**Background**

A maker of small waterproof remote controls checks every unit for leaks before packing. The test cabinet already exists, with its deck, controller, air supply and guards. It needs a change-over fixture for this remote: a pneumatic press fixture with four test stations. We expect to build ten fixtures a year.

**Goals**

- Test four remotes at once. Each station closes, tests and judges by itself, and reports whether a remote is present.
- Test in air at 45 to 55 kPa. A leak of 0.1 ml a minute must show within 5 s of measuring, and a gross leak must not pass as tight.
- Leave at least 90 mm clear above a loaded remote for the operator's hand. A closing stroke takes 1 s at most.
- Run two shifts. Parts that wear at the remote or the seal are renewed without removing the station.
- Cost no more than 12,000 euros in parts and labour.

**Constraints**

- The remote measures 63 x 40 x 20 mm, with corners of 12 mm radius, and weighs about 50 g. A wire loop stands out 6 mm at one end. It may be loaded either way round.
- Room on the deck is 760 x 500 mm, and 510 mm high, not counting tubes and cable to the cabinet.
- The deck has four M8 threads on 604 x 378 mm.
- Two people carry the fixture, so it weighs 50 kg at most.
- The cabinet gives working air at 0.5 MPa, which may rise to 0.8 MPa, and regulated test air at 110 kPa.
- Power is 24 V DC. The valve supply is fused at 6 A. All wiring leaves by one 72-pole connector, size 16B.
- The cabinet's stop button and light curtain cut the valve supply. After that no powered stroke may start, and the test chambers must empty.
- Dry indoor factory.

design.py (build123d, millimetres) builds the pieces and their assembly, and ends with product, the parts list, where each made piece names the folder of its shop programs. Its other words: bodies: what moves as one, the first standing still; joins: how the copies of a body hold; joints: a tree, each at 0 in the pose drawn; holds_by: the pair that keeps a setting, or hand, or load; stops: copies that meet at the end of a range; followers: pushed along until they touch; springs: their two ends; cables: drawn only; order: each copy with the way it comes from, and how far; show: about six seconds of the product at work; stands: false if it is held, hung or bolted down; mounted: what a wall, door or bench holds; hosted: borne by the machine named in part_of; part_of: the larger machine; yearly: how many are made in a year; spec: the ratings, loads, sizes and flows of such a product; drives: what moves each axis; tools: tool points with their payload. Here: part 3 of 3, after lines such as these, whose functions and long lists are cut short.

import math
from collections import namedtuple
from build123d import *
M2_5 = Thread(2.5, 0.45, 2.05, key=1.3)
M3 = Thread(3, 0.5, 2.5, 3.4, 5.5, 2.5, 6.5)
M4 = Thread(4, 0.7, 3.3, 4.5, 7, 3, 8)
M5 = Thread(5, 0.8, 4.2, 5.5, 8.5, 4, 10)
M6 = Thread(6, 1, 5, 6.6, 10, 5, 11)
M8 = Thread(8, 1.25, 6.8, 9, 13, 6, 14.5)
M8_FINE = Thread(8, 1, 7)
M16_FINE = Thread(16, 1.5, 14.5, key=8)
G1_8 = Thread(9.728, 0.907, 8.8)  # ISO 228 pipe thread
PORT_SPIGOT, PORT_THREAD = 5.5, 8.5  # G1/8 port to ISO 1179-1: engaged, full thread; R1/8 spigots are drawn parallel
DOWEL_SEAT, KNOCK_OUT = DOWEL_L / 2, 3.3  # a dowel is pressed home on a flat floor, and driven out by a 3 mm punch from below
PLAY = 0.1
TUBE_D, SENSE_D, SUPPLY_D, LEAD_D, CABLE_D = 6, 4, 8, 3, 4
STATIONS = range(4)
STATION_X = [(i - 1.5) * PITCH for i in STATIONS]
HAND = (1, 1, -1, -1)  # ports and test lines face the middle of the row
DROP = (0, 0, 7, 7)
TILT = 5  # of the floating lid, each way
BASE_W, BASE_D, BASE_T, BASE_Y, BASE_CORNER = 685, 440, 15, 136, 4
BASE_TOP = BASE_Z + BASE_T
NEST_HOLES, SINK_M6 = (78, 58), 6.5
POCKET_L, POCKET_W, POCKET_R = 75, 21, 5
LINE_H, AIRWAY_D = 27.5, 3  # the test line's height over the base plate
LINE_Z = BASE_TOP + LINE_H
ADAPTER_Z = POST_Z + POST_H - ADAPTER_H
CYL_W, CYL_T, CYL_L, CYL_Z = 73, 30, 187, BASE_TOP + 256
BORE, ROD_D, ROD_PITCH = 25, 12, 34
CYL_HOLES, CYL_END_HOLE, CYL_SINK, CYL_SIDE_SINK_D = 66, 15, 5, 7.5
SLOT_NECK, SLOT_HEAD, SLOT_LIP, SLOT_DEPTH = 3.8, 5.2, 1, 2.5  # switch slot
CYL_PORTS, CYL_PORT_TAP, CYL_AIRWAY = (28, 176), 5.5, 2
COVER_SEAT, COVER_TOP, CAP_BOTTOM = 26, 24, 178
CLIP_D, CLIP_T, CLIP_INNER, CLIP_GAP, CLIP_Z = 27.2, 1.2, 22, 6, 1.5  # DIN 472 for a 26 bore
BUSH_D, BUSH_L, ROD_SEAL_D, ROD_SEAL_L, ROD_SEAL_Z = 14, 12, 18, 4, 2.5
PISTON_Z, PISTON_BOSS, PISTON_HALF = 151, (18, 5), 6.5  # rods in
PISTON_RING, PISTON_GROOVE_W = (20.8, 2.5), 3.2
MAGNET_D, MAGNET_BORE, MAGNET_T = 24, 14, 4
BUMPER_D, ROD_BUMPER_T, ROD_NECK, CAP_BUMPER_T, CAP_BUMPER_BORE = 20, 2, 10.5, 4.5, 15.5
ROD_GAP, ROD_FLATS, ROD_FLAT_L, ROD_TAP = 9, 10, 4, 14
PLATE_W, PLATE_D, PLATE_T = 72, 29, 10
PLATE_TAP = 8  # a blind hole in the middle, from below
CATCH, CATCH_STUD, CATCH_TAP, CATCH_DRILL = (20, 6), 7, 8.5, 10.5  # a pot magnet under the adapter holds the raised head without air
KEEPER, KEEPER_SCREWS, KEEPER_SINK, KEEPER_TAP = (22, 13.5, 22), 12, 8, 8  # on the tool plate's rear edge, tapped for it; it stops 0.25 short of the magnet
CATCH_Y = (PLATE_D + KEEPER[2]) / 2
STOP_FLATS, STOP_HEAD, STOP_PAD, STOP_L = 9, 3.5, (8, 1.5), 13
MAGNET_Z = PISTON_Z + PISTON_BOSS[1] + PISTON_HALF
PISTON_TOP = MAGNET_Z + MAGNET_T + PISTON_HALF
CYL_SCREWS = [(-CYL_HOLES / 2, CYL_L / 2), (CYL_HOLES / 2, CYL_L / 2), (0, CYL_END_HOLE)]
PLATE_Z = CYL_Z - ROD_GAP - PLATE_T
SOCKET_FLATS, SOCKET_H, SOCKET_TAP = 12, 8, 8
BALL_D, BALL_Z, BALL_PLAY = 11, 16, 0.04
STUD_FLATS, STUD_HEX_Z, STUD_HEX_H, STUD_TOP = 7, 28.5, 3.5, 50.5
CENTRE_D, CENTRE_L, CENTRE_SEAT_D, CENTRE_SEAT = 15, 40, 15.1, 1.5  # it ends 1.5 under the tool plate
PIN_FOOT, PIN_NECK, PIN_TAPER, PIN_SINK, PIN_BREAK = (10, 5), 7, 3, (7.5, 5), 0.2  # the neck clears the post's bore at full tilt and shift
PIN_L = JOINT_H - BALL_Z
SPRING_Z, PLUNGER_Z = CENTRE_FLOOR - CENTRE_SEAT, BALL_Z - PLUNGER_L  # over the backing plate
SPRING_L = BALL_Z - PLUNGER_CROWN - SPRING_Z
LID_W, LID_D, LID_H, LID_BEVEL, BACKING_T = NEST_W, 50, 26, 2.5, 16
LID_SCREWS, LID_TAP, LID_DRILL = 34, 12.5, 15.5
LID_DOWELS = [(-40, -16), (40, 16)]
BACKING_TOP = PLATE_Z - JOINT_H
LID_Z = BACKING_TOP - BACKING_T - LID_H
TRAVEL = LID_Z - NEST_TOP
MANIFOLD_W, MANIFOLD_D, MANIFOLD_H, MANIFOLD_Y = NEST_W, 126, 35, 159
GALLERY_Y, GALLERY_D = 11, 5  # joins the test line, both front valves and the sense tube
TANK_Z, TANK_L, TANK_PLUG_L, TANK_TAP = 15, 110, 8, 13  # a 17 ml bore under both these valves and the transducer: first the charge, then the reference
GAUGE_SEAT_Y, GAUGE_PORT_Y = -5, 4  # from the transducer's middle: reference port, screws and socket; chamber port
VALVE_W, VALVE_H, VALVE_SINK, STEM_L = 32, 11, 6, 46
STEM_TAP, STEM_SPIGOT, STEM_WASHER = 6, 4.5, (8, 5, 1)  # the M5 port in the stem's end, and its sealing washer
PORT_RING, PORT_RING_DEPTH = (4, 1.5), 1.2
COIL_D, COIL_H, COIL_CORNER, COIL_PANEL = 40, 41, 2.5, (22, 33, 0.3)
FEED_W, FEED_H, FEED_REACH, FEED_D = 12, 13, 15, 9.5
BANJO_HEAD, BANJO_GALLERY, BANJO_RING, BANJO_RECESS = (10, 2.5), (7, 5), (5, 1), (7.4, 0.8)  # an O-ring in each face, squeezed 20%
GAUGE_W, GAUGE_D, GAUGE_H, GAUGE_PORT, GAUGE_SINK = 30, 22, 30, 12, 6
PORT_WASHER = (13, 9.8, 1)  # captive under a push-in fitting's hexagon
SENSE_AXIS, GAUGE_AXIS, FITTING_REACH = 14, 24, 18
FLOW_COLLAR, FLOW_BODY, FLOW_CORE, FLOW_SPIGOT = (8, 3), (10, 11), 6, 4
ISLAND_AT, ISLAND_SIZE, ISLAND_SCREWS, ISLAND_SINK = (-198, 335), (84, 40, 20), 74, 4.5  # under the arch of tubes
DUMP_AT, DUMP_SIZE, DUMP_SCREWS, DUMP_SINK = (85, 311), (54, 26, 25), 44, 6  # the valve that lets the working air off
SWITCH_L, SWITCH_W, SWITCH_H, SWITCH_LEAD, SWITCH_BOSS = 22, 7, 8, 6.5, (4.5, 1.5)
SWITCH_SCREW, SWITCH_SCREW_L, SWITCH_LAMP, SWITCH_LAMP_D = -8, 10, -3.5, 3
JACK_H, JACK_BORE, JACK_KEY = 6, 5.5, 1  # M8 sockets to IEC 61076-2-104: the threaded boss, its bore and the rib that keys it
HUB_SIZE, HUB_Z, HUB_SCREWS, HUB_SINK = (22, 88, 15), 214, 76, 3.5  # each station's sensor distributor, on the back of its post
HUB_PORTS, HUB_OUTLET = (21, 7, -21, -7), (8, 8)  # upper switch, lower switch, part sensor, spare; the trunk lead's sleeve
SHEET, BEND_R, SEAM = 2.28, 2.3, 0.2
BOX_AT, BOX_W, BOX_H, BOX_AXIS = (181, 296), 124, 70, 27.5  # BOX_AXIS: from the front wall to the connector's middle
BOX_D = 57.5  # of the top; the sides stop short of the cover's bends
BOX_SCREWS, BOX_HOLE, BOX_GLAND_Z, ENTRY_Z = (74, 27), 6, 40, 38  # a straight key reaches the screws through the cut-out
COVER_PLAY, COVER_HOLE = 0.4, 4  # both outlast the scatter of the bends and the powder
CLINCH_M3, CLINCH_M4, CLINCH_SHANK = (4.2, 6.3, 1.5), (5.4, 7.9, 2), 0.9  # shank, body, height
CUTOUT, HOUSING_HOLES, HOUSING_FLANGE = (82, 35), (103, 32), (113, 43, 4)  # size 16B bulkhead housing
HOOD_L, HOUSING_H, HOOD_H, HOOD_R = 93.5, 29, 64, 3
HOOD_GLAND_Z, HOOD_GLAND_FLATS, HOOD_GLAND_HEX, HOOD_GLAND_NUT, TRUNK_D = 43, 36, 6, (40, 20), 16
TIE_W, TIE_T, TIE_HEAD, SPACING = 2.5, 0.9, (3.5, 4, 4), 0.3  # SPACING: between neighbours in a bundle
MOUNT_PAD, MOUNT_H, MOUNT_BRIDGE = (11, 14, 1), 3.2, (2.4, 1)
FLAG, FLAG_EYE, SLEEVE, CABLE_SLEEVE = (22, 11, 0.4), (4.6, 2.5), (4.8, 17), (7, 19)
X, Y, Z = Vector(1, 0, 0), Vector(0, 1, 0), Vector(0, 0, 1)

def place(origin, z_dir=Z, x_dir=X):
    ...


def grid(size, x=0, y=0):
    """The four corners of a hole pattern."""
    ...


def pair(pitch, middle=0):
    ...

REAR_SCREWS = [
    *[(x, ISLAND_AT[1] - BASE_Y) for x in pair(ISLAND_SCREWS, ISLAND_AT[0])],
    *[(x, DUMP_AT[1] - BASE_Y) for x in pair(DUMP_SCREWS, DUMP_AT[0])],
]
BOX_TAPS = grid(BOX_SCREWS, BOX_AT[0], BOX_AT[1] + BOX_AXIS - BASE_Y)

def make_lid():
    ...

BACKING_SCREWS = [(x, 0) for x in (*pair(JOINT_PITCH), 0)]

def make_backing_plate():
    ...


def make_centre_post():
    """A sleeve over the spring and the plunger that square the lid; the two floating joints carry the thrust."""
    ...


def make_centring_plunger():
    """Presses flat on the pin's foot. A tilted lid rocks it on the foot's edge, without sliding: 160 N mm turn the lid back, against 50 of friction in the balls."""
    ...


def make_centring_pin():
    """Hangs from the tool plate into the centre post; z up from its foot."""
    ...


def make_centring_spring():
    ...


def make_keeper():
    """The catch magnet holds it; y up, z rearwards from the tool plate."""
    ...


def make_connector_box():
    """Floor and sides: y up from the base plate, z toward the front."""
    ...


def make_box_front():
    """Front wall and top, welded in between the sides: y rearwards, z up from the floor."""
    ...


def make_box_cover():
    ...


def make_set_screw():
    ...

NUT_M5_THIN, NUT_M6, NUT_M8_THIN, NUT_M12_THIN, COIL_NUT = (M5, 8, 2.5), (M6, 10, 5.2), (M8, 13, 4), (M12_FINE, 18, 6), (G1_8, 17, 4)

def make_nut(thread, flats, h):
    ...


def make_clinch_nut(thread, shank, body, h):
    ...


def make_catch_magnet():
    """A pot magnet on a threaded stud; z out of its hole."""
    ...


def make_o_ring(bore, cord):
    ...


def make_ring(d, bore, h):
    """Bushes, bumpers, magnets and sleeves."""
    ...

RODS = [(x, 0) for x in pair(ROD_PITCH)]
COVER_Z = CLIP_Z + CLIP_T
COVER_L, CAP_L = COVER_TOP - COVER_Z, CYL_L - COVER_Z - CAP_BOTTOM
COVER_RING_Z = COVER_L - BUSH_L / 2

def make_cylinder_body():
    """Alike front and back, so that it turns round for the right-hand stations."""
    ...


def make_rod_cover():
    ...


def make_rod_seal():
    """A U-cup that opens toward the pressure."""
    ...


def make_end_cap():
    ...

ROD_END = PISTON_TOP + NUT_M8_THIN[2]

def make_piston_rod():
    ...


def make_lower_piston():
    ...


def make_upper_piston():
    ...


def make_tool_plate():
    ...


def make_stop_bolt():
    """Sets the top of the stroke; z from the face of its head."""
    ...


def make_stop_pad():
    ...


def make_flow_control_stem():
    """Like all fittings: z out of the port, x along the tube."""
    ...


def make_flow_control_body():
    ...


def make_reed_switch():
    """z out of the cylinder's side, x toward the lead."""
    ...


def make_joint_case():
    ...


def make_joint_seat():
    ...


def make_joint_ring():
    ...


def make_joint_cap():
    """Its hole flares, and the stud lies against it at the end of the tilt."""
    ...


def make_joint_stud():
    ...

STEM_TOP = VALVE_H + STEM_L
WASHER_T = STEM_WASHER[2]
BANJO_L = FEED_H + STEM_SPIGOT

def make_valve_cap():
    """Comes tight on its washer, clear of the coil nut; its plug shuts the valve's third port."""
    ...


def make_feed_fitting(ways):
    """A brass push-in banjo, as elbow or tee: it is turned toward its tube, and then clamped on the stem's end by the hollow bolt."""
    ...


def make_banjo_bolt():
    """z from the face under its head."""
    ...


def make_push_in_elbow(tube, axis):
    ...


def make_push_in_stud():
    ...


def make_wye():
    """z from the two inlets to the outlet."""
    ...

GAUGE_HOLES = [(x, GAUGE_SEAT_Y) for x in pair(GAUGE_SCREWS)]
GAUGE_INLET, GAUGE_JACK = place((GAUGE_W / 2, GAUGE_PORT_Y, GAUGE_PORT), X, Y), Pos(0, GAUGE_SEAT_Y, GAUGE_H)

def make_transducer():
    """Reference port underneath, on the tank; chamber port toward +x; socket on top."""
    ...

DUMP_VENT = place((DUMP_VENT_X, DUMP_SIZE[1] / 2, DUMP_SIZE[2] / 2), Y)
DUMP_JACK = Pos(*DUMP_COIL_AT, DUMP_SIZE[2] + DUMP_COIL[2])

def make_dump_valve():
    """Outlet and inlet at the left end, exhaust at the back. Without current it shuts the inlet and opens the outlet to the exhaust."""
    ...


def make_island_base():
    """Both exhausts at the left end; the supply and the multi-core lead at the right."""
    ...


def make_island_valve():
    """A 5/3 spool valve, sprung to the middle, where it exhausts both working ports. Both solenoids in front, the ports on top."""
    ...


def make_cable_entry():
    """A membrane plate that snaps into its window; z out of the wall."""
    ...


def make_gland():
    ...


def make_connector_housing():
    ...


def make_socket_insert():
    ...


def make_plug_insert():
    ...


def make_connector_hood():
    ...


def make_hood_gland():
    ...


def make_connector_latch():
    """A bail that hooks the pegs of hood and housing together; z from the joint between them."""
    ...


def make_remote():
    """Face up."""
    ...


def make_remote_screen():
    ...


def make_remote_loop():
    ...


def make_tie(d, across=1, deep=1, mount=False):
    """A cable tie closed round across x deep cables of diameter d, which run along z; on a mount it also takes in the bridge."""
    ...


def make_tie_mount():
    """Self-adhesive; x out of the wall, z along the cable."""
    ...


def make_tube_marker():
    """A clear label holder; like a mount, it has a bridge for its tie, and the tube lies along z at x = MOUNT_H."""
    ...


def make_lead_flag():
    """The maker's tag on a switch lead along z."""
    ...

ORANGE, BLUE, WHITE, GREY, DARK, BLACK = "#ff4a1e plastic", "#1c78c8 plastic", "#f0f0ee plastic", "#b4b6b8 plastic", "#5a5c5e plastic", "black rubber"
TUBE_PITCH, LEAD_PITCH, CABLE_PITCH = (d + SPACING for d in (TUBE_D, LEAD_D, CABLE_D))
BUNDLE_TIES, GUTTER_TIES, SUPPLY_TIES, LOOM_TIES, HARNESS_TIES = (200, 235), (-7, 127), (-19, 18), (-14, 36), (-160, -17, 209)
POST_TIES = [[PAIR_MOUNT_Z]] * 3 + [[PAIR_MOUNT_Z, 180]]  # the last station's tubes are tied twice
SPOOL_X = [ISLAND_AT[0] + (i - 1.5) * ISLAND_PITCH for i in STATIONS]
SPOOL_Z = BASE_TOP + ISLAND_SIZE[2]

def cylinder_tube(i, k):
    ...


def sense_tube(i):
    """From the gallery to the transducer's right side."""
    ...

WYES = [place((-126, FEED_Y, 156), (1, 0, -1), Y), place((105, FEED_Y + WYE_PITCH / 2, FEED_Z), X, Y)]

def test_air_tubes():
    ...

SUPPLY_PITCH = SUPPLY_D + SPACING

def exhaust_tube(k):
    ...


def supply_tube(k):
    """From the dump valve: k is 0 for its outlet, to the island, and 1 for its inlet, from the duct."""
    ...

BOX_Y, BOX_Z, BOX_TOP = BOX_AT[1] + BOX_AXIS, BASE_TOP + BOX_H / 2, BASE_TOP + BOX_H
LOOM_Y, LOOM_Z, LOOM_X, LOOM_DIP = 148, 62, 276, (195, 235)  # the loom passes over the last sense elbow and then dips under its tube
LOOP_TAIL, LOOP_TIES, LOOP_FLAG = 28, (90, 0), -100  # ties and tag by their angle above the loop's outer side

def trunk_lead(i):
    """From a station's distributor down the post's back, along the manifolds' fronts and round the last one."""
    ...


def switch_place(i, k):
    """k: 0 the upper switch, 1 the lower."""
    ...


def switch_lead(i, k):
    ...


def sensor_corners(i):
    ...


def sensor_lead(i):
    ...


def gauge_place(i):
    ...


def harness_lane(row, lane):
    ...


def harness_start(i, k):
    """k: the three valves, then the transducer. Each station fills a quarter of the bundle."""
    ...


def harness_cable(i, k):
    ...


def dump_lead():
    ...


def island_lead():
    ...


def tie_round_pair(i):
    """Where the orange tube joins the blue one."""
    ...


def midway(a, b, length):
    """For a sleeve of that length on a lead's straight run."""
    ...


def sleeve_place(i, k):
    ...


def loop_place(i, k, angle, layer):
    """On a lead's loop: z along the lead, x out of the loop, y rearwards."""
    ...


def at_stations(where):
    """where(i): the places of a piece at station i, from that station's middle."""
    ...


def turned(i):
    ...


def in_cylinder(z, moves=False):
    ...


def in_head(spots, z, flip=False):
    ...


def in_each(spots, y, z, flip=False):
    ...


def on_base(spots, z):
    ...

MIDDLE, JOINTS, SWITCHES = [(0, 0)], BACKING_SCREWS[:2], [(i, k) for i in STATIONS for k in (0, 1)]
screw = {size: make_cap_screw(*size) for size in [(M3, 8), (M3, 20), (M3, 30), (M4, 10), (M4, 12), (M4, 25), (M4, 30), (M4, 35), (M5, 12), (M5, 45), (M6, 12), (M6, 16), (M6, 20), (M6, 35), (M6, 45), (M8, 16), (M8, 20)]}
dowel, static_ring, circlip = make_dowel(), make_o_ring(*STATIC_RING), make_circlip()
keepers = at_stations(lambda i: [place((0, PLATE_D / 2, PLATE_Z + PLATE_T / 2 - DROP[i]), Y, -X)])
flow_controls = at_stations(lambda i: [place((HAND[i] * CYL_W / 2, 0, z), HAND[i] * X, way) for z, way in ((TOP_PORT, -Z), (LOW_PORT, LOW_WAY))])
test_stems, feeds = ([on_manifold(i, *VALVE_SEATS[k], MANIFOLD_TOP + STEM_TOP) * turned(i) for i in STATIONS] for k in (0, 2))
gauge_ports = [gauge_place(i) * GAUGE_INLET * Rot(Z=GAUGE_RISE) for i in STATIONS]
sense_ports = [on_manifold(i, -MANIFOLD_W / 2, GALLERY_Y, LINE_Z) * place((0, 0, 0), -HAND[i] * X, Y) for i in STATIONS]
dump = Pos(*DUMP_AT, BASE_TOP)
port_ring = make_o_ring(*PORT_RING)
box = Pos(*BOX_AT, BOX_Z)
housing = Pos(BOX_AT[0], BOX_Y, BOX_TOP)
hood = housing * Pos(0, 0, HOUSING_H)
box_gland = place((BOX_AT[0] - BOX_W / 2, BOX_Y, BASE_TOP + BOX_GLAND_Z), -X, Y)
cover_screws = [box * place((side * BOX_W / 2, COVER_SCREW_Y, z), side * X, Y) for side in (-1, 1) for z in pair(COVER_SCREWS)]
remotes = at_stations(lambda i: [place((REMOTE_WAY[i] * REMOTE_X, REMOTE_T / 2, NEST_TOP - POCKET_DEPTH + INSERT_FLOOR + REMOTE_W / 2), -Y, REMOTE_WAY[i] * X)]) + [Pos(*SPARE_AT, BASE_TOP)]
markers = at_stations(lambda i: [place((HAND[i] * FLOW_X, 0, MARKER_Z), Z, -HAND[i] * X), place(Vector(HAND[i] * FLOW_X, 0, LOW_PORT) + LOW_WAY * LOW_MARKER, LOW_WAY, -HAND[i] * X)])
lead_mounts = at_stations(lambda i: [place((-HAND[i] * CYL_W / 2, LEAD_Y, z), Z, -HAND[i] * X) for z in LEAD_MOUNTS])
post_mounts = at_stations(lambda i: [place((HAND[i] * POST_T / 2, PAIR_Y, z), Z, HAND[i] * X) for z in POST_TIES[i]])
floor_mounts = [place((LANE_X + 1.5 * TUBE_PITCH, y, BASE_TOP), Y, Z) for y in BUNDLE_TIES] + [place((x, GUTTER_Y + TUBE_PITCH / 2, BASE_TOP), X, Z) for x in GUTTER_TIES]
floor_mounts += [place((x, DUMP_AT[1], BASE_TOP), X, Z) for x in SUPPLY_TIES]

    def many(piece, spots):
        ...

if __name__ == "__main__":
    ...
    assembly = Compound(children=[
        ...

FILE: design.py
        *many(make_ring(*STEM_WASHER), test_stems),  # Cap washer
        *many(make_valve_cap(), [spot * Pos(0, 0, WASHER_T) for spot in test_stems]),  # Valve cap
        *many(make_o_ring(*BANJO_RING), [spot * Pos(0, 0, z) for spot in feeds for z in pair(FEED_H - BANJO_RECESS[1], FEED_H / 2)]),  # Banjo seal
        *many(make_feed_fitting([1]), feeds[::3]),  # Feed elbow
        *many(make_feed_fitting([-1, 1]), feeds[1:3]),  # Feed tee
        *many(make_banjo_bolt(), [spot * Pos(0, 0, FEED_H) for spot in feeds]),  # Banjo bolt
        *many(make_wye(), WYES),  # Feed wye
        *many(make_transducer(), [gauge_place(i) for i in STATIONS]),  # Pressure transducer
        *many(port_ring, [gauge_place(i) * Pos(0, GAUGE_SEAT_Y, PORT_RING_DEPTH / 2) for i in STATIONS]),  # Transducer seal
        *many(screw[M3, 30], [gauge_place(i) * Pos(x, y, GAUGE_H - GAUGE_SINK) for i in STATIONS for x, y in GAUGE_HOLES]),  # Transducer screw
        *many(make_push_in_elbow(SENSE_D, GAUGE_AXIS), gauge_ports[:2]),  # Transducer elbow
        *many(make_push_in_stud(), gauge_ports[2:]),  # Transducer stud
        *many(make_ring(*PORT_WASHER), sense_ports + gauge_ports),  # Port washer
        dump * make_dump_valve(),  # Dump valve-1
        *many(screw[M4, 30], on_base(REAR_SCREWS[2:], BASE_TOP + DUMP_SIZE[2] - DUMP_SINK)),  # Dump valve screw
        *many(make_cylinder_body(), at_stations(lambda i: [Pos(0, 0, CYL_Z) * turned(i)])),  # Cylinder body
        *many(screw[M4, 35], at_stations(lambda i: [place((x, CYL_SINK - CYL_T / 2, CYL_Z + z), -Y) for x, z in CYL_SCREWS])),  # Cylinder screw
        *many(make_rod_cover(), in_cylinder(COVER_Z)),  # Rod cover
        *many(make_ring(BUSH_D, ROD_D + PLAY / 2, BUSH_L), in_cylinder(COVER_TOP - BUSH_L)),  # Rod bush
        *many(make_rod_seal(), in_cylinder(COVER_Z + ROD_SEAL_Z)),  # Rod seal
        *many(static_ring, in_cylinder(COVER_Z + COVER_RING_Z)),  # Cover O-ring
        *many(circlip, in_cylinder(CLIP_Z)),  # Cover circlip
        *many(make_end_cap(), in_cylinder(CAP_BOTTOM)),  # End cap
        *many(static_ring, in_cylinder(CAP_BOTTOM + CAP_L / 2)),  # Cap O-ring
        *many(circlip, in_cylinder(CAP_BOTTOM + CAP_L)),  # Cap circlip
        *many(make_stop_bolt(), in_each(MIDDLE, 0, CYL_Z - ROD_GAP + STOP_PAD[1])),  # Stop bolt
        *many(make_nut(*NUT_M5_THIN), in_each(MIDDLE, 0, CYL_Z - NUT_M5_THIN[2])),  # Stop locknut
        *many(make_stop_pad(), in_each(MIDDLE, 0, CYL_Z - ROD_GAP)),  # Stop pad
        *many(make_piston_rod(), in_cylinder(0, True)),  # Piston rod
        *many(make_ring(BUMPER_D, ROD_NECK, ROD_BUMPER_T), in_cylinder(PISTON_Z - ROD_BUMPER_T, True)),  # Rod bumper
        *many(make_lower_piston(), in_cylinder(PISTON_Z, True)),  # Lower piston half
        *many(make_ring(MAGNET_D, MAGNET_BORE, MAGNET_T), in_cylinder(MAGNET_Z, True)),  # Piston magnet
        *many(make_upper_piston(), in_cylinder(MAGNET_Z + MAGNET_T, True)),  # Upper piston half
        *many(make_o_ring(*PISTON_RING), [spot * Pos(0, 0, z) for spot in in_cylinder(MAGNET_Z + MAGNET_T / 2, True) for z in pair(MAGNET_T + PISTON_HALF)]),  # Piston seal
        *many(make_nut(*NUT_M8_THIN), in_cylinder(PISTON_TOP, True)),  # Piston nut
        *many(make_ring(BUMPER_D, CAP_BUMPER_BORE, CAP_BUMPER_T), in_cylinder(PISTON_TOP, True)),  # Cap bumper
        *many(make_tool_plate(), in_head(MIDDLE, PLATE_Z)),  # Tool plate
        *many(make_keeper(), keepers),  # Keeper
        *many(screw[M3, 20], [spot * Pos(x, 0, KEEPER[2] - KEEPER_SINK) for spot in keepers for x in pair(KEEPER_SCREWS)]),  # Keeper screw
        *many(make_catch_magnet(), in_each(MIDDLE, CATCH_Y, ADAPTER_Z, True)),  # Catch magnet
        *many(screw[M6, 12], in_head(RODS, PLATE_Z + SINK_M6, True)),  # Rod screw
        *many(make_flow_control_stem(), flow_controls),  # Flow control stem
        *many(make_flow_control_body(), flow_controls),  # Flow control body
        *many(make_reed_switch(), [switch_place(*s) for s in SWITCHES]),  # Reed switch
        *many(make_set_screw(), [switch_place(*s) * Pos(SWITCH_SCREW, 0, SWITCH_SCREW_L - SLOT_DEPTH) for s in SWITCHES]),  # Switch set screw

        *many(make_joint_stud(), in_head(JOINTS, BACKING_TOP)),  # Joint stud
        *many(make_nut(*NUT_M6), in_head(JOINTS, PLATE_Z - NUT_M6[2])),  # Joint locknut
        *many(make_joint_case(), in_head(JOINTS, BACKING_TOP)),  # Joint case
        *many(make_joint_seat(), in_head(JOINTS, BACKING_TOP)),  # Joint seat
        *many(make_joint_ring(), in_head(JOINTS, BACKING_TOP)),  # Joint ring
        *many(make_joint_cap(), in_head(JOINTS, BACKING_TOP)),  # Joint cap
        *many(make_centre_post(), in_head(MIDDLE, BACKING_TOP - CENTRE_SEAT)),  # Centre post
        *many(make_centring_spring(), in_head(MIDDLE, BACKING_TOP + SPRING_Z)),  # Centring spring
        *many(make_centring_plunger(), in_head(MIDDLE, BACKING_TOP + PLUNGER_Z)),  # Centring plunger
        *many(make_centring_pin(), in_head(MIDDLE, PLATE_Z - PIN_L)),  # Centring pin
        *many(screw[M4, 25], in_head(MIDDLE, PLATE_Z - PIN_L + PIN_SINK[1], True)),  # Pin screw
        *many(make_backing_plate(), in_head(MIDDLE, LID_Z + LID_H)),  # Backing plate
        *many(screw[M6, 16], in_head(BACKING_SCREWS, LID_Z + LID_H + SINK_M6, True)),  # Backing screw
        *many(make_lid(), in_head(MIDDLE, LID_Z)),  # Lid
        *many(dowel, in_head(LID_DOWELS, LID_Z + LID_H - DOWEL_SEAT)),  # Lid dowel
        *many(screw[M6, 20], in_head([(0, y) for y in pair(LID_SCREWS)], BACKING_TOP - SINK_M6)),  # Lid screw
        Pos(*ISLAND_AT, BASE_TOP) * make_island_base(),  # Valve island-1
        *many(make_island_valve(), [Pos(x, ISLAND_AT[1], SPOOL_Z) for x in SPOOL_X]),  # Cylinder valve
        *many(screw[M4, 25], on_base(REAR_SCREWS[:2], SPOOL_Z - ISLAND_SINK)),  # Island screw
        place((BOX_AT[0], BOX_Y, BASE_TOP), -Y) * make_connector_box(),  # Connector box-1
        Pos(*BOX_AT, BASE_TOP + SHEET) * make_box_front(),  # Box front-1
        *many(screw[M5, 12], on_base(BOX_TAPS, BASE_TOP + SHEET)),  # Box screw
        *many(make_clinch_nut(M4, *CLINCH_M4), [housing * place((x, y, -SHEET), -Z) for x, y in grid(HOUSING_HOLES)]),  # Housing clinch nut
        *many(make_clinch_nut(M3, *CLINCH_M3), [spot * place((0, 0, -SHEET), -Z) for spot in cover_screws]),  # Cover clinch nut
        box * Pos(0, BOX_D + SHEET, 0) * Rot(Z=180) * make_box_cover(),  # Box cover-1
        *many(screw[M3, 8], [spot * Pos(0, 0, SHEET + COVER_PLAY) for spot in cover_screws]),  # Cover screw
        place((BOX_AT[0] + BOX_W / 2, BOX_Y, BASE_TOP + ENTRY_Z), X, Y) * make_cable_entry(),  # Cable entry-1
        box_gland * make_gland(),  # Island gland-1
        box_gland * Pos(0, 0, -SHEET - NUT_M12_THIN[2]) * make_nut(*NUT_M12_THIN),  # Gland nut-1
        housing * make_connector_housing(),  # Connector housing-1
        housing * make_socket_insert(),  # Socket insert-1
        *many(screw[M4, 10], [housing * Pos(x, y, HOUSING_FLANGE[2]) for x, y in grid(HOUSING_HOLES)]),  # Housing screw
        hood * make_connector_hood(),  # Connector hood-1
        hood * make_plug_insert(),  # Plug insert-1
        hood * place((HOOD_L / 2, 0, HOOD_GLAND_Z), X, Y) * make_hood_gland(),  # Hood gland-1
        *many(make_connector_latch(), [hood, hood * Rot(Z=180)]),  # Connector latch
        *many(make_tie_mount(), lead_mounts + post_mounts + floor_mounts),  # Tie mount
        *many(make_tie(LEAD_D, 2, mount=True), [spot * Pos(MOUNT_H + LEAD_PITCH, 0, 0) for spot in lead_mounts]),  # Lead tie
        *many(make_tie(TUBE_D, 2, mount=True), [spot * Pos(MOUNT_H + TUBE_PITCH, 0, 0) for spot in post_mounts]),  # Post tie
        *many(make_tie(LEAD_D, 1, 2), [loop_place(*s, angle, 0.5) for s in SWITCHES for angle in LOOP_TIES]),  # Loop tie
        *many(make_lead_flag(), [loop_place(*s, LOOP_FLAG, 0.3) for s in SWITCHES]),  # Lead flag
        *many(make_ring(SLEEVE[0], LEAD_D + 3 * PLAY, SLEEVE[1]), [sleeve_place(*s) for s in SWITCHES] + [midway(*sensor_corners(i)[2:], SLEEVE[1]) for i in STATIONS]),  # Lead sleeve
        *many(make_ring(CABLE_SLEEVE[0], CABLE_D + 3 * PLAY, CABLE_SLEEVE[1]), [midway(*harness_start(i, 0)[2][1:], CABLE_SLEEVE[1]) for i in STATIONS]),  # Cable sleeve
        *many(make_tube_marker(), [spot * Pos(-MOUNT_H - TUBE_D / 2, 0, 0) for spot in markers]),  # Tube marker
        *many(make_tie(TUBE_D, mount=True), [spot * Pos(SPACING / 2, 0, 0) for spot in markers]),  # Marker tie
        *many(make_tie(TUBE_D, 2), [tie_round_pair(i) for i in STATIONS]),  # Pair tie
        *many(make_tie(TUBE_D, 3, 4, True), [spot * Pos(MOUNT_H + 1.5 * TUBE_PITCH, 0, 0) for spot in floor_mounts[:2]]),  # Bundle tie
        floor_mounts[2] * Pos(MOUNT_H + TUBE_PITCH, 0, 0) * make_tie(TUBE_D, 2, 2, True),  # Large gutter tie-1
        floor_mounts[3] * Pos(MOUNT_H + TUBE_PITCH / 2, 0, 0) * make_tie(TUBE_D, 1, 2, True),  # Small gutter tie-1
        *many(make_tie(SUPPLY_D, 1, 2, True), [spot * Pos(MOUNT_H + SUPPLY_PITCH / 2, 0, 0) for spot in floor_mounts[4:]]),  # Supply tie
        *many(make_tie(CABLE_D, 2), [place((x, LOOM_Y + CABLE_PITCH, LOOM_Z + CABLE_PITCH / 2), X, Z) for x in LOOM_TIES]),  # Loom tie
        *many(make_tie(CABLE_D, 2, 2), [place((HARNESS_TIES[0], *harness_lane(0.5, 0.5)), X, Z)]),  # Small harness tie
        *many(make_tie(CABLE_D, 2, 4), [place((HARNESS_TIES[1], *harness_lane(0.5, 1.5)), X, Z)]),  # Middle harness tie
        *many(make_tie(CABLE_D, 4, 4), [place((HARNESS_TIES[2], *harness_lane(1.5, 1.5)), X, Z)]),  # Large harness tie
        *many(make_remote(), remotes),  # Remote
        *many(make_remote_screen(), remotes),  # Remote screen
        *many(make_remote_loop(), remotes),  # Remote loop
    ])


# ================================================================ the product
def of(i, *names, each=1):
    """Station i's copies of pieces that every station has `each` times."""
    return [f"{name}-{i * each + k + 1}" for name in names for k in range(each)]


def every(name, count):
    return [f"{name}-{k + 1}" for k in range(count)]


def put(copies, way=Z, travel=60, **more):
    return {"put": copies, "from": [v + 0 for v in way], "travel": travel, **more}


def made(folder, material="aluminium 6061-T6", finish="#c9cbcd anodised aluminium", **more):
    return {"folder": folder, "material": material, "finish": finish, **more}


def bought(name, material, finish, **more):
    return {"bought": name, "material": material, "finish": finish, **more}


def standard(name, finish="stainless steel"):
    return {"bought": name, "finish": finish}


def male(thread, start, end):
    return {"male": True, "d": thread.d, "pitch": thread.pitch, "from": list(start), "to": list(end)}


def female(thread, start, end):
    return {**male(thread, start, end), "male": False}


def jack_thread(spot):
    return male(M8_FINE, spot.position, (spot * Pos(0, 0, JACK_H)).position)


def port_thread(spot):
    return female(G1_8, spot.position, (spot * Pos(0, 0, -PORT_THREAD)).position)


CYLINDER = "twin-rod air cylinder 25 x 125, double acting, magnetic piston, 1 MPa"
JOINT = "floating joint M6 x 1, 1 kN in compression"
FLOW = "elbow flow control M5 for 6 mm tube, meter-out"
VALVE = "direct-acting 3/2 flange solenoid valve, orifice 2 mm, 1 MPa"
VENT = "direct-acting 2/2 flange solenoid valve, normally open, orifice 2 mm, 1 MPa"
BANJO = "push-in banjo ring M5 for 6 mm tube, one or two ways, with captive O-rings"
PUSH_IN = "push-in swivel elbow or stud G1/8 for 4 mm tube, with captive sealing washer"
CAP = "adapter M5 to G1/8 with captive sealing washer and blanking plug"
GAUGE = "leak-test transducer, 24 V: differential +-2 kPa and line pressure 0 to 200 kPa, each 4 to 20 mA; bears 0.5 MPa on one side"
ISLAND = "valve island, four 5/3 solenoid valves with exhaust centre, 24 V 0.4 W"
SENSOR = "diffuse optical sensor with a narrow spot, range set to 90 mm, 24 V PNP 25 mA"
SOCKET = "bulkhead connector size 16B, 72 poles 10 A"
PLUG = "side-entry plug size 16B, 72 poles 10 A"
WORK = "waterproof remote control"
ALUMINIUM, BRASS, STEEL, NITRILE, NYLON = "aluminium 6063-T6", "brass CW617N", "steel C45", "rubber NBR", "PA6"
SATIN, PALE, SOOT, YELLOW = "#c9cbcd anodised aluminium", "#cfd0cc plastic", "black plastic", "#f0d73c plastic"
IN_PORT = [male(G1_8, (0, 0, 0), (0, 0, -PORT_SPIGOT))]
COIL_THREAD = [male(G1_8, (0, 0, VALVE_H + COIL_H - 1), (0, 0, STEM_TOP))]
TIE = bought("cable tie 2.5 mm", NYLON, SOOT, flexible=True)
MOUNTED_TIES = {"Lead tie": 8, "Post tie": 5, "Bundle tie": 2, "Large gutter tie": 1, "Small gutter tie": 1, "Supply tie": 2}
TIES = {**MOUNTED_TIES, "Loop tie": 16, "Marker tie": 8, "Pair tie": 4, "Loom tie": 2, "Small harness tie": 1, "Middle harness tie": 1, "Large harness tie": 1}
TIE_MOUNTS = every("Tie mount", sum(MOUNTED_TIES.values()))
POST_MOUNTS, FLOOR_MOUNTS = [TIE_MOUNTS[8 + i:8 + i + len(POST_TIES[i])] for i in STATIONS], TIE_MOUNTS[13:]
BASE_PINS = every("Nest dowel", 8) + every("Foot dowel", 8) + every("Manifold dowel", 8)
FIXED_PAIRS = ["Rod cover", "Rod bush", "Rod seal", "Cover O-ring", "Cover circlip", "End cap", "Cap O-ring", "Cap circlip"]
MOVING_PAIRS = ["Piston rod", "Rod bumper", "Lower piston half", "Piston magnet", "Upper piston half", "Piston nut", "Cap bumper", "Rod screw"]
JOINT_CASING = ["Joint case", "Joint seat", "Joint ring", "Joint cap"]


def cylinder_moving(i):
    return of(i, *MOVING_PAIRS, each=2) + of(i, "Piston seal", each=4) + of(i, "Tool plate")


def manifold(i):
    return f"{('Left', 'Right')[i // 2]} manifold-{i % 2 + 1}"


def station_steps(i):
    inward, n = X * HAND[i], i + 1
    feed = f"Feed {'elbow' if i in (0, 3) else 'tee'}-{i // 2 + 1}"
    inlet = f"Transducer {('elbow', 'stud')[i // 2]}-{i % 2 + 1}"
    return [
        {"group": f"post {n}", "steps": [
            put(of(i, "Post foot")), put(of(i, "Post dowel", each=2)), put(of(i, "Post")), put(of(i, "Post screw", each=2), -Z),
            put(of(i, "Part sensor", "Part sensor filter"), X), put(of(i, "Sensor screw", each=2), X),
            put(of(i, "Sensor distributor"), Y), put(of(i, "Distributor screw", each=2), Y), put(of(i, "Socket cap"), Y)]},
        put([f"@post {n}"]), put(of(i, "Foot screw", each=4)), put(of(i, "Cylinder adapter"), -Y), put(of(i, "Adapter screw", each=3), -Y), put(of(i, "Catch magnet"), -Z),
        {"group": f"nest {n}", "steps": [put(of(i, "Nest")), put(of(i, "Test elbow", each=2)[:1], inward)]},
        put([f"@nest {n}"]), put(of(i, "Nest screw", each=4)), put(of(i, "Nest insert")), put(of(i, "Chamber seal")),
        {"group": f"manifold {n}", "steps": [
            put([manifold(i)]), put(of(i, "Tank plug"), Y), put(of(i, "Test elbow", each=2)[1:], inward),
            put(of(i, "Silencer"), -inward), put(of(i, "Sense elbow", "Port washer"), -inward),
            put(of(i, "Test valve", each=2) + of(i, "Valve port seal", each=4)), put(of(i, "Vent valve") + of(i, "Vent port seal", each=2)),
            put(of(i, "Valve screw", each=6)), put(of(i, "Valve coil", each=3)), put(of(i, "Coil nut", each=3)),
            put(of(i, "Valve cap", "Cap washer")), put([feed, *of(i, "Banjo seal", each=2)]), put(of(i, "Banjo bolt")),
            {"group": f"transducer {n}", "steps": [put(of(i, "Pressure transducer", "Transducer seal")), put([inlet, f"Port washer-{4 + n}"], X)]},
            put([f"@transducer {n}"]), put(of(i, "Transducer screw", each=2))]},
        put([f"@manifold {n}"]), put(of(i, "Manifold screw", each=4)),
        put(of(i, "Test line"), in_place="threaded"),  # bowed between its two elbows
        {"group": f"head {n}", "steps": [
            put(of(i, "Backing plate")), put(of(i, "Centre post")), put(of(i, *JOINT_CASING, "Joint stud", each=2)), put(of(i, "Backing screw", each=3), -Z),
            {"group": f"lid {n}", "steps": [put(of(i, "Lid")), put(of(i, "Lid dowel", each=2))]},
            put([f"@lid {n}"], -Z), put(of(i, "Lid screw", each=2)), put(of(i, "Joint locknut", each=2)), put(of(i, "Centring spring")), put(of(i, "Centring plunger"))]},
        {"group": f"cylinder {n}", "steps": [
            put(of(i, "Cylinder body", "Stop bolt", "Stop locknut", "Stop pad") + of(i, *FIXED_PAIRS, each=2) + cylinder_moving(i)),
            put(of(i, "Flow control stem", "Flow control body", each=2), inward),
            *[put([switch], Z, CYL_L) for switch in of(i, "Reed switch", each=2)[::-1]], put(of(i, "Switch set screw", each=2), -inward),
            put(of(i, "Keeper"), Y), put(of(i, "Keeper screw", each=2), Y),
            put(of(i, "Centring pin"), -Z), put(of(i, "Pin screw"), -Z), put([f"@head {n}"], -Z)]},
        put([f"@cylinder {n}"], -Y), put(of(i, "Cylinder screw", each=3), -Y),
        put(of(i, "Tie mount", each=2), -inward, 20), put(POST_MOUNTS[i], inward, 20),
        put(of(i, "Lead plug", each=3), Y, 15), put([f"Lead plug-{12 + n}"], Z, 15),
    ]


WORKING_MPA, HIGHEST_MPA, SPEED = 0.5, 0.8, 200
CHARGE_MPA, TEST_MPA = 0.11, 0.05  # a 17 ml tank, shared with the 21 ml round a tight remote


def chamber_flow(i):
    """From the gallery through the test line to the nest's port."""
    x = STATION_X[i]
    return {"of": "air", "bar": 10 * TEST_MPA, "in": [x, MANIFOLD_Y + GALLERY_Y, LINE_Z], "out": [x + HAND[i] * (POCKET_L / 2 + 2), 0, LINE_Z], "bore": AIRWAY_D}


THRUST, PEAK_THRUST = (int(2 * math.pi * BORE**2 / 4 * mpa) for mpa in (WORKING_MPA, HIGHEST_MPA))
CLAMP = 380  # 125 N of test air under the lid, and 1.2 N a mm to squeeze the seal
SLIDES, FLOATS, PLUNGERS = ([f"{name} {i + 1}" for i in STATIONS] for name in ("slide", "float", "centring"))
PLUNGER_TRAVEL = PLUNGER_Z - SPRING_Z  # to the post's floor; a full tilt takes 0.4


def on_axis(i, z):
    """A point of a head, z over its backing plate."""
    return [STATION_X[i], 0, BACKING_TOP + z - DROP[i]]


product = {
    "name": "Four-station pneumatic leak test fixture",
    "yearly": 10,
    "part_of": "leak test cabinet",
    "pieces": {
        "Base plate": made("base_plate"),
        "Post foot": made("post_foot"),
        "Post": made("post"),
        "Cylinder adapter": made("cylinder_adapter"),
        "Nest": made("nest"),
        "Nest insert": made("nest_insert", "acetal (POM)", SOOT),
        "Lid": made("lid"),
        "Backing plate": made("backing_plate", finish="#1c1c1e anodised"),
        "Centre post": made("centre_post", "free-cutting steel 11SMnPb30", "blackened steel"),
        "Centring pin": made("centring_pin", "free-cutting steel 11SMnPb30", "blackened steel"),
        "Centring plunger": made("centring_plunger", "brass C360", "brass"),
        "Keeper": made("keeper", "free-cutting steel 11SMnPb30", "blackened steel"),
        "Centring spring": made("centring_spring", "spring steel", "steel"),
        "Left manifold": made("left_manifold"),
        "Right manifold": made("right_manifold"),
        "Test line": made("test_line", NYLON, "#dcdde0 plastic", flexible=True),
        **{name: made(name.lower().replace(" ", "_"), "mild steel S235", "#b9bcbd paint") for name in ("Connector box", "Box front", "Box cover")},
        "Deck screw": {**standard("ISO4762 M8x16"), "hosted": True},
        # The backing, pin, lid and keeper screws and the catch magnets go in with threadlocker; plugs and taper threads with pipe sealant.
        **{name: standard(f"ISO4762 {size}") for name, size in {
            "Handle screw": "M6x20", "Foot screw": "M8x20", "Post screw": "M8x20", "Adapter screw": "M6x35", "Sensor screw": "M3x20",
            "Nest screw": "M6x45", "Manifold screw": "M5x45", "Valve screw": "M4x12", "Transducer screw": "M3x30", "Dump valve screw": "M4x30",
            "Cylinder screw": "M4x35", "Backing screw": "M6x16", "Lid screw": "M6x20", "Island screw": "M4x25", "Box screw": "M5x12",
            "Cover screw": "M3x8", "Housing screw": "M4x10", "Pin screw": "M4x25", "Distributor screw": "M3x20", "Keeper screw": "M3x20"}.items()},
        **{f"{name} dowel": standard("ISO2338 5x16") for name in ("Nest", "Foot", "Manifold", "Post", "Lid")},
        "Switch set screw": standard("ISO4026 M2.5x10"),
        "Joint locknut": standard("ISO4032 M6"),
        "Gland nut": standard("ISO4035 M12x1.5"),
        "Housing clinch nut": standard("CLINCH M4"),
        "Cover clinch nut": standard("CLINCH M3"),
        "Island gland": standard("GLAND M12", SOOT),
        "Handle": bought("bridge handle, M6 holes 117 apart", "PA6-GF30", SOOT),
        "Catch magnet": bought("neodymium pot magnet 20 mm with M4 stud, 100 N", STEEL, "nickel", threads=[male(M4, (0, 0, 0), (0, 0, -CATCH_STUD))]),
        "Chamber seal": bought("O-ring 63.09 x 3.53, NBR 50 Shore", NITRILE, BLACK),
        "Cylinder body": bought(CYLINDER, ALUMINIUM, SATIN, threads=[female(M5, (CYL_W / 2, 0, z), (CYL_W / 2 - CYL_PORT_TAP, 0, z)) for z in CYL_PORTS] + [female(M5, (0, 0, 0), (0, 0, STOP_L - 2))]),
        **{name: bought(CYLINDER, ALUMINIUM, "aluminium") for name in ("Rod cover", "End cap", "Lower piston half", "Upper piston half")},
        **{name: bought(CYLINDER, NITRILE, BLACK) for name in ("Cover O-ring", "Cap O-ring", "Piston seal")},
        **{name: bought(CYLINDER, "TPU", "#e8e4d8 plastic") for name in ("Rod seal", "Rod bumper", "Cap bumper", "Stop pad")},
        **{name: bought(CYLINDER, "spring steel", "blackened steel") for name in ("Cover circlip", "Cap circlip")},
        "Rod bush": bought(CYLINDER, "sintered bronze", "bronze"),
        "Piston magnet": bought(CYLINDER, "ferrite", DARK, grams=5),
        "Piston rod": bought(CYLINDER, "hardened shaft steel", "chrome", threads=[female(M6, (0, 0, -ROD_GAP), (0, 0, ROD_TAP - ROD_GAP)), male(M8, (0, 0, PISTON_TOP - 2), (0, 0, ROD_END))]),
        "Piston nut": bought(CYLINDER, STEEL, "zinc steel", threads=[female(M8, (0, 0, 0), (0, 0, NUT_M8_THIN[2]))]),
        "Rod screw": bought(CYLINDER, STEEL, "zinc steel", threads=[male(M6, (0, 0, 0), (0, 0, -12))]),
        "Tool plate": bought(CYLINDER, ALUMINIUM, "#bdbdb9 anodised aluminium", threads=[female(M6, (x, y, 0), (x, y, PLATE_T)) for x, y in BACKING_SCREWS[:2]] + [female(M4, (0, 0, 0), (0, 0, PLATE_TAP))] + [female(M3, (x, PLATE_D / 2, PLATE_T / 2), (x, PLATE_D / 2 - KEEPER_TAP, PLATE_T / 2)) for x in pair(KEEPER_SCREWS)]),
        "Stop bolt": bought(CYLINDER, STEEL, "nickel", threads=[male(M5, (0, 0, STOP_HEAD), (0, 0, STOP_HEAD + STOP_L))]),
        "Stop locknut": bought(CYLINDER, STEEL, "nickel", threads=[female(M5, (0, 0, 0), (0, 0, NUT_M5_THIN[2]))]),
        "Flow control stem": bought(FLOW, BRASS, "nickel", threads=[male(M5, (0, 0, 0), (0, 0, -FLOW_SPIGOT))]),
        "Flow control body": bought(FLOW, "PBT-GF30", "#b9b9b4 plastic"),
        "Reed switch": bought("reed switch 24 V 100 mA, two-wire, with lamp", "PBT-GF30", "#2b2d33 plastic", threads=[female(M2_5, (SWITCH_SCREW, 0, SWITCH_H), (SWITCH_SCREW, 0, 2 * PLAY - SLOT_DEPTH))]),
        "Joint case": bought(JOINT, STEEL, "blackened steel", threads=[female(M6, (0, 0, 0), (0, 0, SOCKET_TAP))]),
        **{name: bought(JOINT, STEEL, "blackened steel") for name in JOINT_CASING[1:]},
        "Joint stud": bought(JOINT, STEEL, "nickel", threads=[male(M6, (0, 0, STUD_HEX_Z + STUD_HEX_H), (0, 0, STUD_TOP))]),
        "Test elbow": bought("compression elbow R1/8 for 6 mm nylon tube, with olive and liner", BRASS, "brass", threads=IN_PORT),
        "Tank plug": bought("sealed socket plug DIN 906 M16 x 1.5", BRASS, "brass", threads=[male(M16_FINE, (0, 0, 0), (0, 0, -TANK_PLUG_L))]),
        "Silencer": bought("sintered silencer G1/8", "sintered bronze", "bronze", threads=IN_PORT),
        **{name: bought(PUSH_IN, "PBT-GF30", PALE, threads=IN_PORT) for name in ("Sense elbow", "Transducer elbow", "Transducer stud")},
        "Port washer": bought(PUSH_IN, NYLON, WHITE),
        "Feed wye": bought("push-in Y for 6 mm tube", "PBT-GF30", PALE),
        **{name: bought(BANJO, BRASS, "brass") for name in ("Feed elbow", "Feed tee")},
        "Banjo bolt": bought("hollow banjo bolt M5", BRASS, "brass", threads=[male(M5, (0, 0, -FEED_H), (0, 0, -BANJO_L))]),
        "Banjo seal": bought(BANJO, NITRILE, BLACK),
        "Valve cap": bought(CAP, BRASS, "brass", threads=[male(M5, (0, 0, 0), (0, 0, -WASHER_T - STEM_SPIGOT))]),
        "Cap washer": bought(CAP, NYLON, WHITE),
        "Test valve": bought(VALVE, BRASS, "brass", grams=100, threads=[*COIL_THREAD, female(M5, (0, 0, STEM_TOP), (0, 0, STEM_TOP - STEM_TAP))]),
        "Valve port seal": bought(VALVE, NITRILE, BLACK),
        "Vent valve": bought(VENT, BRASS, "brass", grams=100, threads=COIL_THREAD),
        "Vent port seal": bought(VENT, NITRILE, BLACK),
        "Valve coil": bought("solenoid coil 24 V 8 W, dropping to 0.6 W to hold, with plug and suppressor", "PBT-GF30", SOOT, grams=160),
        "Coil nut": bought("coil nut G1/8", STEEL, "zinc steel", threads=[female(G1_8, (0, 0, 0), (0, 0, COIL_NUT[2]))]),
        "Pressure transducer": bought(GAUGE, "PBT-GF30", WHITE, grams=45, threads=[port_thread(GAUGE_INLET), jack_thread(GAUGE_JACK)]),
        "Transducer seal": bought(GAUGE, NITRILE, BLACK),
        "Dump valve": bought("3/2 dump valve with soft start and spool switch, 24 V 1 W, 8 mm push-in ports", ALUMINIUM, "aluminium", threads=[port_thread(DUMP_VENT), jack_thread(DUMP_JACK)]),
        "Sensor distributor": bought("passive sensor distributor, four M8 sockets, with trunk lead", "PBT-GF30", SOOT, threads=[jack_thread(Pos(0, y, HUB_SIZE[2])) for y in HUB_PORTS]),
        "Lead plug": bought("keyed M8 plug, moulded on its lead", NYLON, SOOT, threads=[female(M8_FINE, (0, 0, 0), (0, 0, JACK_H))]),
        "Socket cap": bought("M8 blanking cap", NYLON, SOOT, threads=[female(M8_FINE, (0, 0, 0), (0, 0, JACK_H))]),
        "Valve island": bought(ISLAND, ALUMINIUM, "aluminium", grams=130),
        "Cylinder valve": bought(ISLAND, "PBT-GF30", WHITE, grams=55),  # it comes screwed to the island
        "Part sensor": bought(SENSOR, "ABS", YELLOW, grams=15),
        "Part sensor filter": bought(SENSOR, "acrylic", SOOT),
        "Cable entry": bought("membrane cable entry plate, 32 ways", "TPE", BLACK),
        "Connector housing": bought(SOCKET, "aluminium A380", "#8b8d8f paint"),
        "Socket insert": bought(SOCKET, "PC V0", PALE),
        "Connector hood": bought(PLUG, "aluminium A380", "#8b8d8f paint"),
        "Plug insert": bought(PLUG, "PC V0", PALE),
        "Hood gland": bought(PLUG, NYLON, SOOT),
        "Connector latch": bought("locking clip for a size 16B connector", "stainless steel 304", "stainless steel"),
        "Tie mount": bought("self-adhesive cable tie mount", NYLON, WHITE),
        **{name: TIE for name in TIES},
        "Lead flag": bought("cable tag", "PVC", YELLOW, flexible=True),
        **{name: bought("cable marker sleeve", "PVC", WHITE, flexible=True) for name in ("Lead sleeve", "Cable sleeve")},
        "Tube marker": bought("tie-on tube tag", "PC", "clear"),
        "Remote": bought(WORK, "PC", "#1d1d1f plastic", prop=True, grams=48),
        "Remote screen": bought(WORK, "PC", "#7d828c plastic", prop=True),
        "Remote loop": bought(WORK, "stainless steel 304", "stainless steel", prop=True),
    },
    "bodies": {
        "frame": ["Base plate-1"],
        **{f"ram {i + 1}": cylinder_moving(i) + of(i, "Centring pin", "Pin screw", "Keeper") + of(i, "Joint stud", "Joint locknut", "Keeper screw", each=2) for i in STATIONS},
        **{f"lid {i + 1}": of(i, "Lid", "Backing plate", "Centre post", "Centring spring") + of(i, *JOINT_CASING, "Lid dowel", "Lid screw", each=2) + of(i, "Backing screw", each=3) for i in STATIONS},
        **{f"plunger {i + 1}": of(i, "Centring plunger") for i in STATIONS},
    },
    "joins": [
        *[[dowel, "Base plate-1", "press"] for dowel in BASE_PINS],
        *[[dowel, f"{seat}-{i + 1}", "press"] for i in STATIONS for name, seat in (("Post dowel", "Post foot"), ("Lid dowel", "Lid")) for dowel in of(i, name, each=2)],
        *[[f"Test line-{i + 1}", elbow, "crimp"] for i in STATIONS for elbow in of(i, "Test elbow", each=2)],  # the elbow's nut swages an olive onto the tube
        *[[f"{upper}-{i + 1}", f"{lower}-{i + 1}", "rests"] for i in STATIONS for upper, lower in (("Nest insert", "Nest"), ("Remote", "Nest insert"))],
        *[[*of(i, "Chamber seal", "Nest"), "snap"] for i in STATIONS],  # the cord is pressed in past the dovetail's lips
        ["Remote-5", "Base plate-1", "rests"],
        ["Box front-1", "Connector box-1", "weld"],  # TIG from outside, along both sides and the floor
        *[[nut, wall, "press"] for name, wall in (("Housing clinch nut", "Box front-1"), ("Cover clinch nut", "Connector box-1")) for nut in every(name, 4)],  # they clinch the sheet into an undercut
        *[[*bonded, "glue"] for i in STATIONS for bonded in (of(i, "Stop pad", "Stop bolt"), *zip(of(i, "Cap bumper", each=2), of(i, "Upper piston half", each=2)))],  # bonded by the cylinder's maker
        *[[tie, marker, "tie"] for tie, marker in zip(every("Marker tie", 8), every("Tube marker", 8))],
        ["Cable entry-1", "Connector box-1", "snap"],
        *[[latch, half, "clamp"] for latch in every("Connector latch", 2) for half in ("Connector housing-1", "Connector hood-1")],  # a sprung lever that swings on the housing's pegs
        *[[mount, f"Cylinder body-{i + 1}", "glue"] for i in STATIONS for mount in of(i, "Tie mount", each=2)],
        *[[mount, f"Post-{i + 1}", "glue"] for i in STATIONS for mount in POST_MOUNTS[i]],
        *[[tie, mount, "tie"] for tie, mount in zip([tie for kind in MOUNTED_TIES.items() for tie in every(*kind)], TIE_MOUNTS)],
        *[[mount, "Base plate-1", "glue"] for mount in FLOOR_MOUNTS],
    ],
    "joints": [
        *[{"name": SLIDES[i], "type": "slide", "on": "frame", "moves": f"ram {i + 1}", "at": [STATION_X[i], 0, CYL_Z], "axis": [0, 0, -1], "range": [-DROP[i], TRAVEL - DROP[i]]} for i in STATIONS],
        *[{"name": FLOATS[i], "type": "hinge", "on": f"ram {i + 1}", "moves": f"lid {i + 1}", "at": on_axis(i, BALL_Z), "axis": [1, 0, 0], "range": [-TILT, TILT], "holds_by": "load"} for i in STATIONS],  # the lid also shifts 0.5 each way in the joints' cases
        *[{"name": PLUNGERS[i], "type": "slide", "on": f"lid {i + 1}", "moves": f"plunger {i + 1}", "at": on_axis(i, PLUNGER_Z), "axis": [0, 0, -1], "range": [0, PLUNGER_TRAVEL]} for i in STATIONS],
    ],
    "followers": [{"joint": PLUNGERS[i], "between": of(i, "Centring plunger", "Centring pin"), "toward": -1} for i in STATIONS],
    "springs": [{"copy": f"Centring spring-{i + 1}", "from": [f"lid {i + 1}", on_axis(i, SPRING_Z)], "to": [f"plunger {i + 1}", on_axis(i, SPRING_Z + SPRING_L)]} for i in STATIONS],
    "stops": [
        *[{"joint": SLIDES[i], "at": -DROP[i], "between": of(i, "Tool plate", "Stop pad")} for i in STATIONS],
        *[{"joint": SLIDES[i], "at": TRAVEL - DROP[i], "between": of(i, "Lid", "Nest")} for i in STATIONS],
        *[{"joint": FLOATS[i], "at": end, "between": of(i, "Joint cap", "Joint stud", each=2)[::2]} for i in STATIONS for end in (-TILT, TILT)],
    ],
    "drives": [{"joint": SLIDES[i], "by": [f"Cylinder body-{i + 1}", f"Piston rod-{2 * i + 1}"], "rated": THRUST, "peak": PEAK_THRUST, "speed": SPEED, "brake": False} for i in STATIONS],  # closing; lifting gives 378 N against a head of 11 N
    "tools": [{"on": f"Lid-{i + 1}", "at": [STATION_X[i], 0, LID_Z - DROP[i]], "payload_kg": 0.1} for i in STATIONS],  # the remote stays in the nest, and the lid lifts nothing
    # Rails, all from the cabinet through the 72-pole connector (10 A a contact; returns share contacts in pairs):
    #   24 V valve rail, 4.2 A at most, behind a 6 A fuse and both contacts of the cabinet's safety relay
    #   24 V sensor rail, 0.4 A, behind a 1 A fuse, not switched
    # The stop button and the light curtain cut the valve rail. The dump valve then shuts off the working air and empties the island, and each 5/3 valve
    #   springs to its middle and exhausts both ends of its cylinder; either alone takes the thrust away. No stroke starts: a raised head hangs on its catch magnet, a lower one keeps only its 11 N of weight,
    #   and a hand can lift it. The test valves shut and the vent valves open, so the chambers empty. The relay resets only once the dump valve's spool
    #   switch has reported it shut; the air then comes back softly
    # 12 valve coils, 0.33 A each to pull in and 25 mA to hold, so that they hardly warm the tanks: one controller output each, grey 2 x 0.5 mm2 cable
    # 4 cylinder valves, two coils of 17 mA each: two controller outputs each, the island's black 9 x 0.25 mm2 lead
    # Dump valve, 42 mA: straight from the safety relay, and its spool switch to the relay's reset loop, black 4 x 0.25 mm2 lead with an M8 plug
    # 4 transducers, twice 4 to 20 mA: two analogue inputs each, grey 4 x 0.25 mm2 cable with an M8 plug
    # 8 reed switches, dark 2 x 0.2 mm2 lead, and 4 part sensors, black 3 x 0.2 mm2 lead: one input each, by an M8 plug in their station's distributor
    #   and its black 6 x 0.14 mm2 trunk lead
    # Working air, 0.5 MPa: orange 8 mm tube to the dump valve and on to the island, orange 6 mm to close, blue 6 mm to lift, two 8 mm exhausts
    # Test air, 110 kPa, regulated and relieved in the instrument: white 6 mm tubes to the fill valves, which charge the tanks while they are off
    # Cycle: close; vent and fill on, which shuts both; test on: tank and chamber settle at 49 kPa of line pressure, or less with a gross leak;
    #   test off: the tank is now the reference, and 0.1 ml a minute into the remote reads 40 Pa in 5 s, 1% of the span; vent off, fill off, lift
    "cables": [
        *[cylinder_tube(i, k) for i in STATIONS for k in (0, 1)],
        *[sense_tube(i) for i in STATIONS],
        *test_air_tubes(),
        *[tube(k) for tube in (supply_tube, exhaust_tube) for k in (0, 1)],
        *[switch_lead(i, k) for i in STATIONS for k in (0, 1)],
        *[lead(i) for lead in (sensor_lead, trunk_lead) for i in STATIONS],
        *[harness_cable(i, k) for i in STATIONS for k in range(4)],
        island_lead(),
        dump_lead(),
    ],

    "order": [
        put(["Base plate-1"]), put(BASE_PINS), put(FLOOR_MOUNTS),
        *[step for i in STATIONS for step in station_steps(i)],
        put(["Valve island-1", *every("Cylinder valve", 4)]), put(every("Island screw", 2)),
        put(["Dump valve-1"]), put(every("Dump valve screw", 2)), put(["Silencer-5"], Y, 15), put(["Lead plug-17"], Z, 15),
        {"group": "box", "steps": [
            put(["Connector box-1"]), put(["Box front-1"], -Y, BOX_D + 5), put(every("Housing clinch nut", 4), -Z, 10),
            put(every("Cover clinch nut", 4)[:2], X, 10), put(every("Cover clinch nut", 4)[2:], -X, 10),
            put(["Cable entry-1"], X, 20), put(["Island gland-1"], -X, 20), put(["Gland nut-1"], X, 20)]},
        put(["@box"]), put(every("Box screw", 4)),
        put(["Connector housing-1", "Socket insert-1"]), put(every("Housing screw", 4)),
        put(every("Feed wye", 2), Z, 360), *[put(of(i, "Tube marker", each=2), X * HAND[i], 15) for i in STATIONS],
        put(every("Lead flag", 8) + every("Lead sleeve", 12) + every("Cable sleeve", 4), in_place="threaded"),
        *[put(every(name, count), in_place="tied") for name, count in TIES.items()],
        put(["Box cover-1"], Y), put(every("Cover screw", 4)[:2], -X, 15), put(every("Cover screw", 4)[2:], X, 15),
        put(every("Handle", 4)), put(every("Handle screw", 8)), put(every("Deck screw", 4)),
        put(["Connector hood-1", "Plug insert-1", "Hood gland-1"]), put(["Connector latch-1"], X, 25), put(["Connector latch-2"], -X, 25),
        *[put(of(i, "Remote", "Remote screen", "Remote loop"), Z, 45) for i in range(5)],
    ],
    "show": [
        {"move": {SLIDES[0]: TRAVEL, SLIDES[1]: TRAVEL}, "seconds": 1},
        {"move": {SLIDES[2]: TRAVEL - DROP[2], SLIDES[3]: TRAVEL - DROP[3]}, "seconds": 1},
        {"move": {SLIDES[0]: TRAVEL}, "seconds": 1.2},
        *[{"move": {SLIDES[i]: -DROP[i]}, "seconds": 0.6} for i in STATIONS],
        *[{"move": dict.fromkeys(FLOATS, swing), "seconds": 0.25} for swing in (TILT - 2, 3 - TILT, 0)],
    ],
    "stands": False,
    "mounted": ["Base plate-1", *every("Deck screw", 4)],
    "spec": {
        "grams": 41000,
        "size": [BASE_W, BASE_D, CYL_Z + CYL_L],
        "volts": 24,
        "flows": [chamber_flow(i) for i in STATIONS],
        "work": [{"drive": slide, "by": "fluid", "out": slide, "travel": TRAVEL, "newtons": CLAMP, "rated": THRUST} for slide in SLIDES],
        "loads": [load for i in STATIONS for load in ({"joint": SLIDES[i], "newtons": PEAK_THRUST}, {"in": manifold(i), "bar": 10 * CHARGE_MPA})],
    },
}
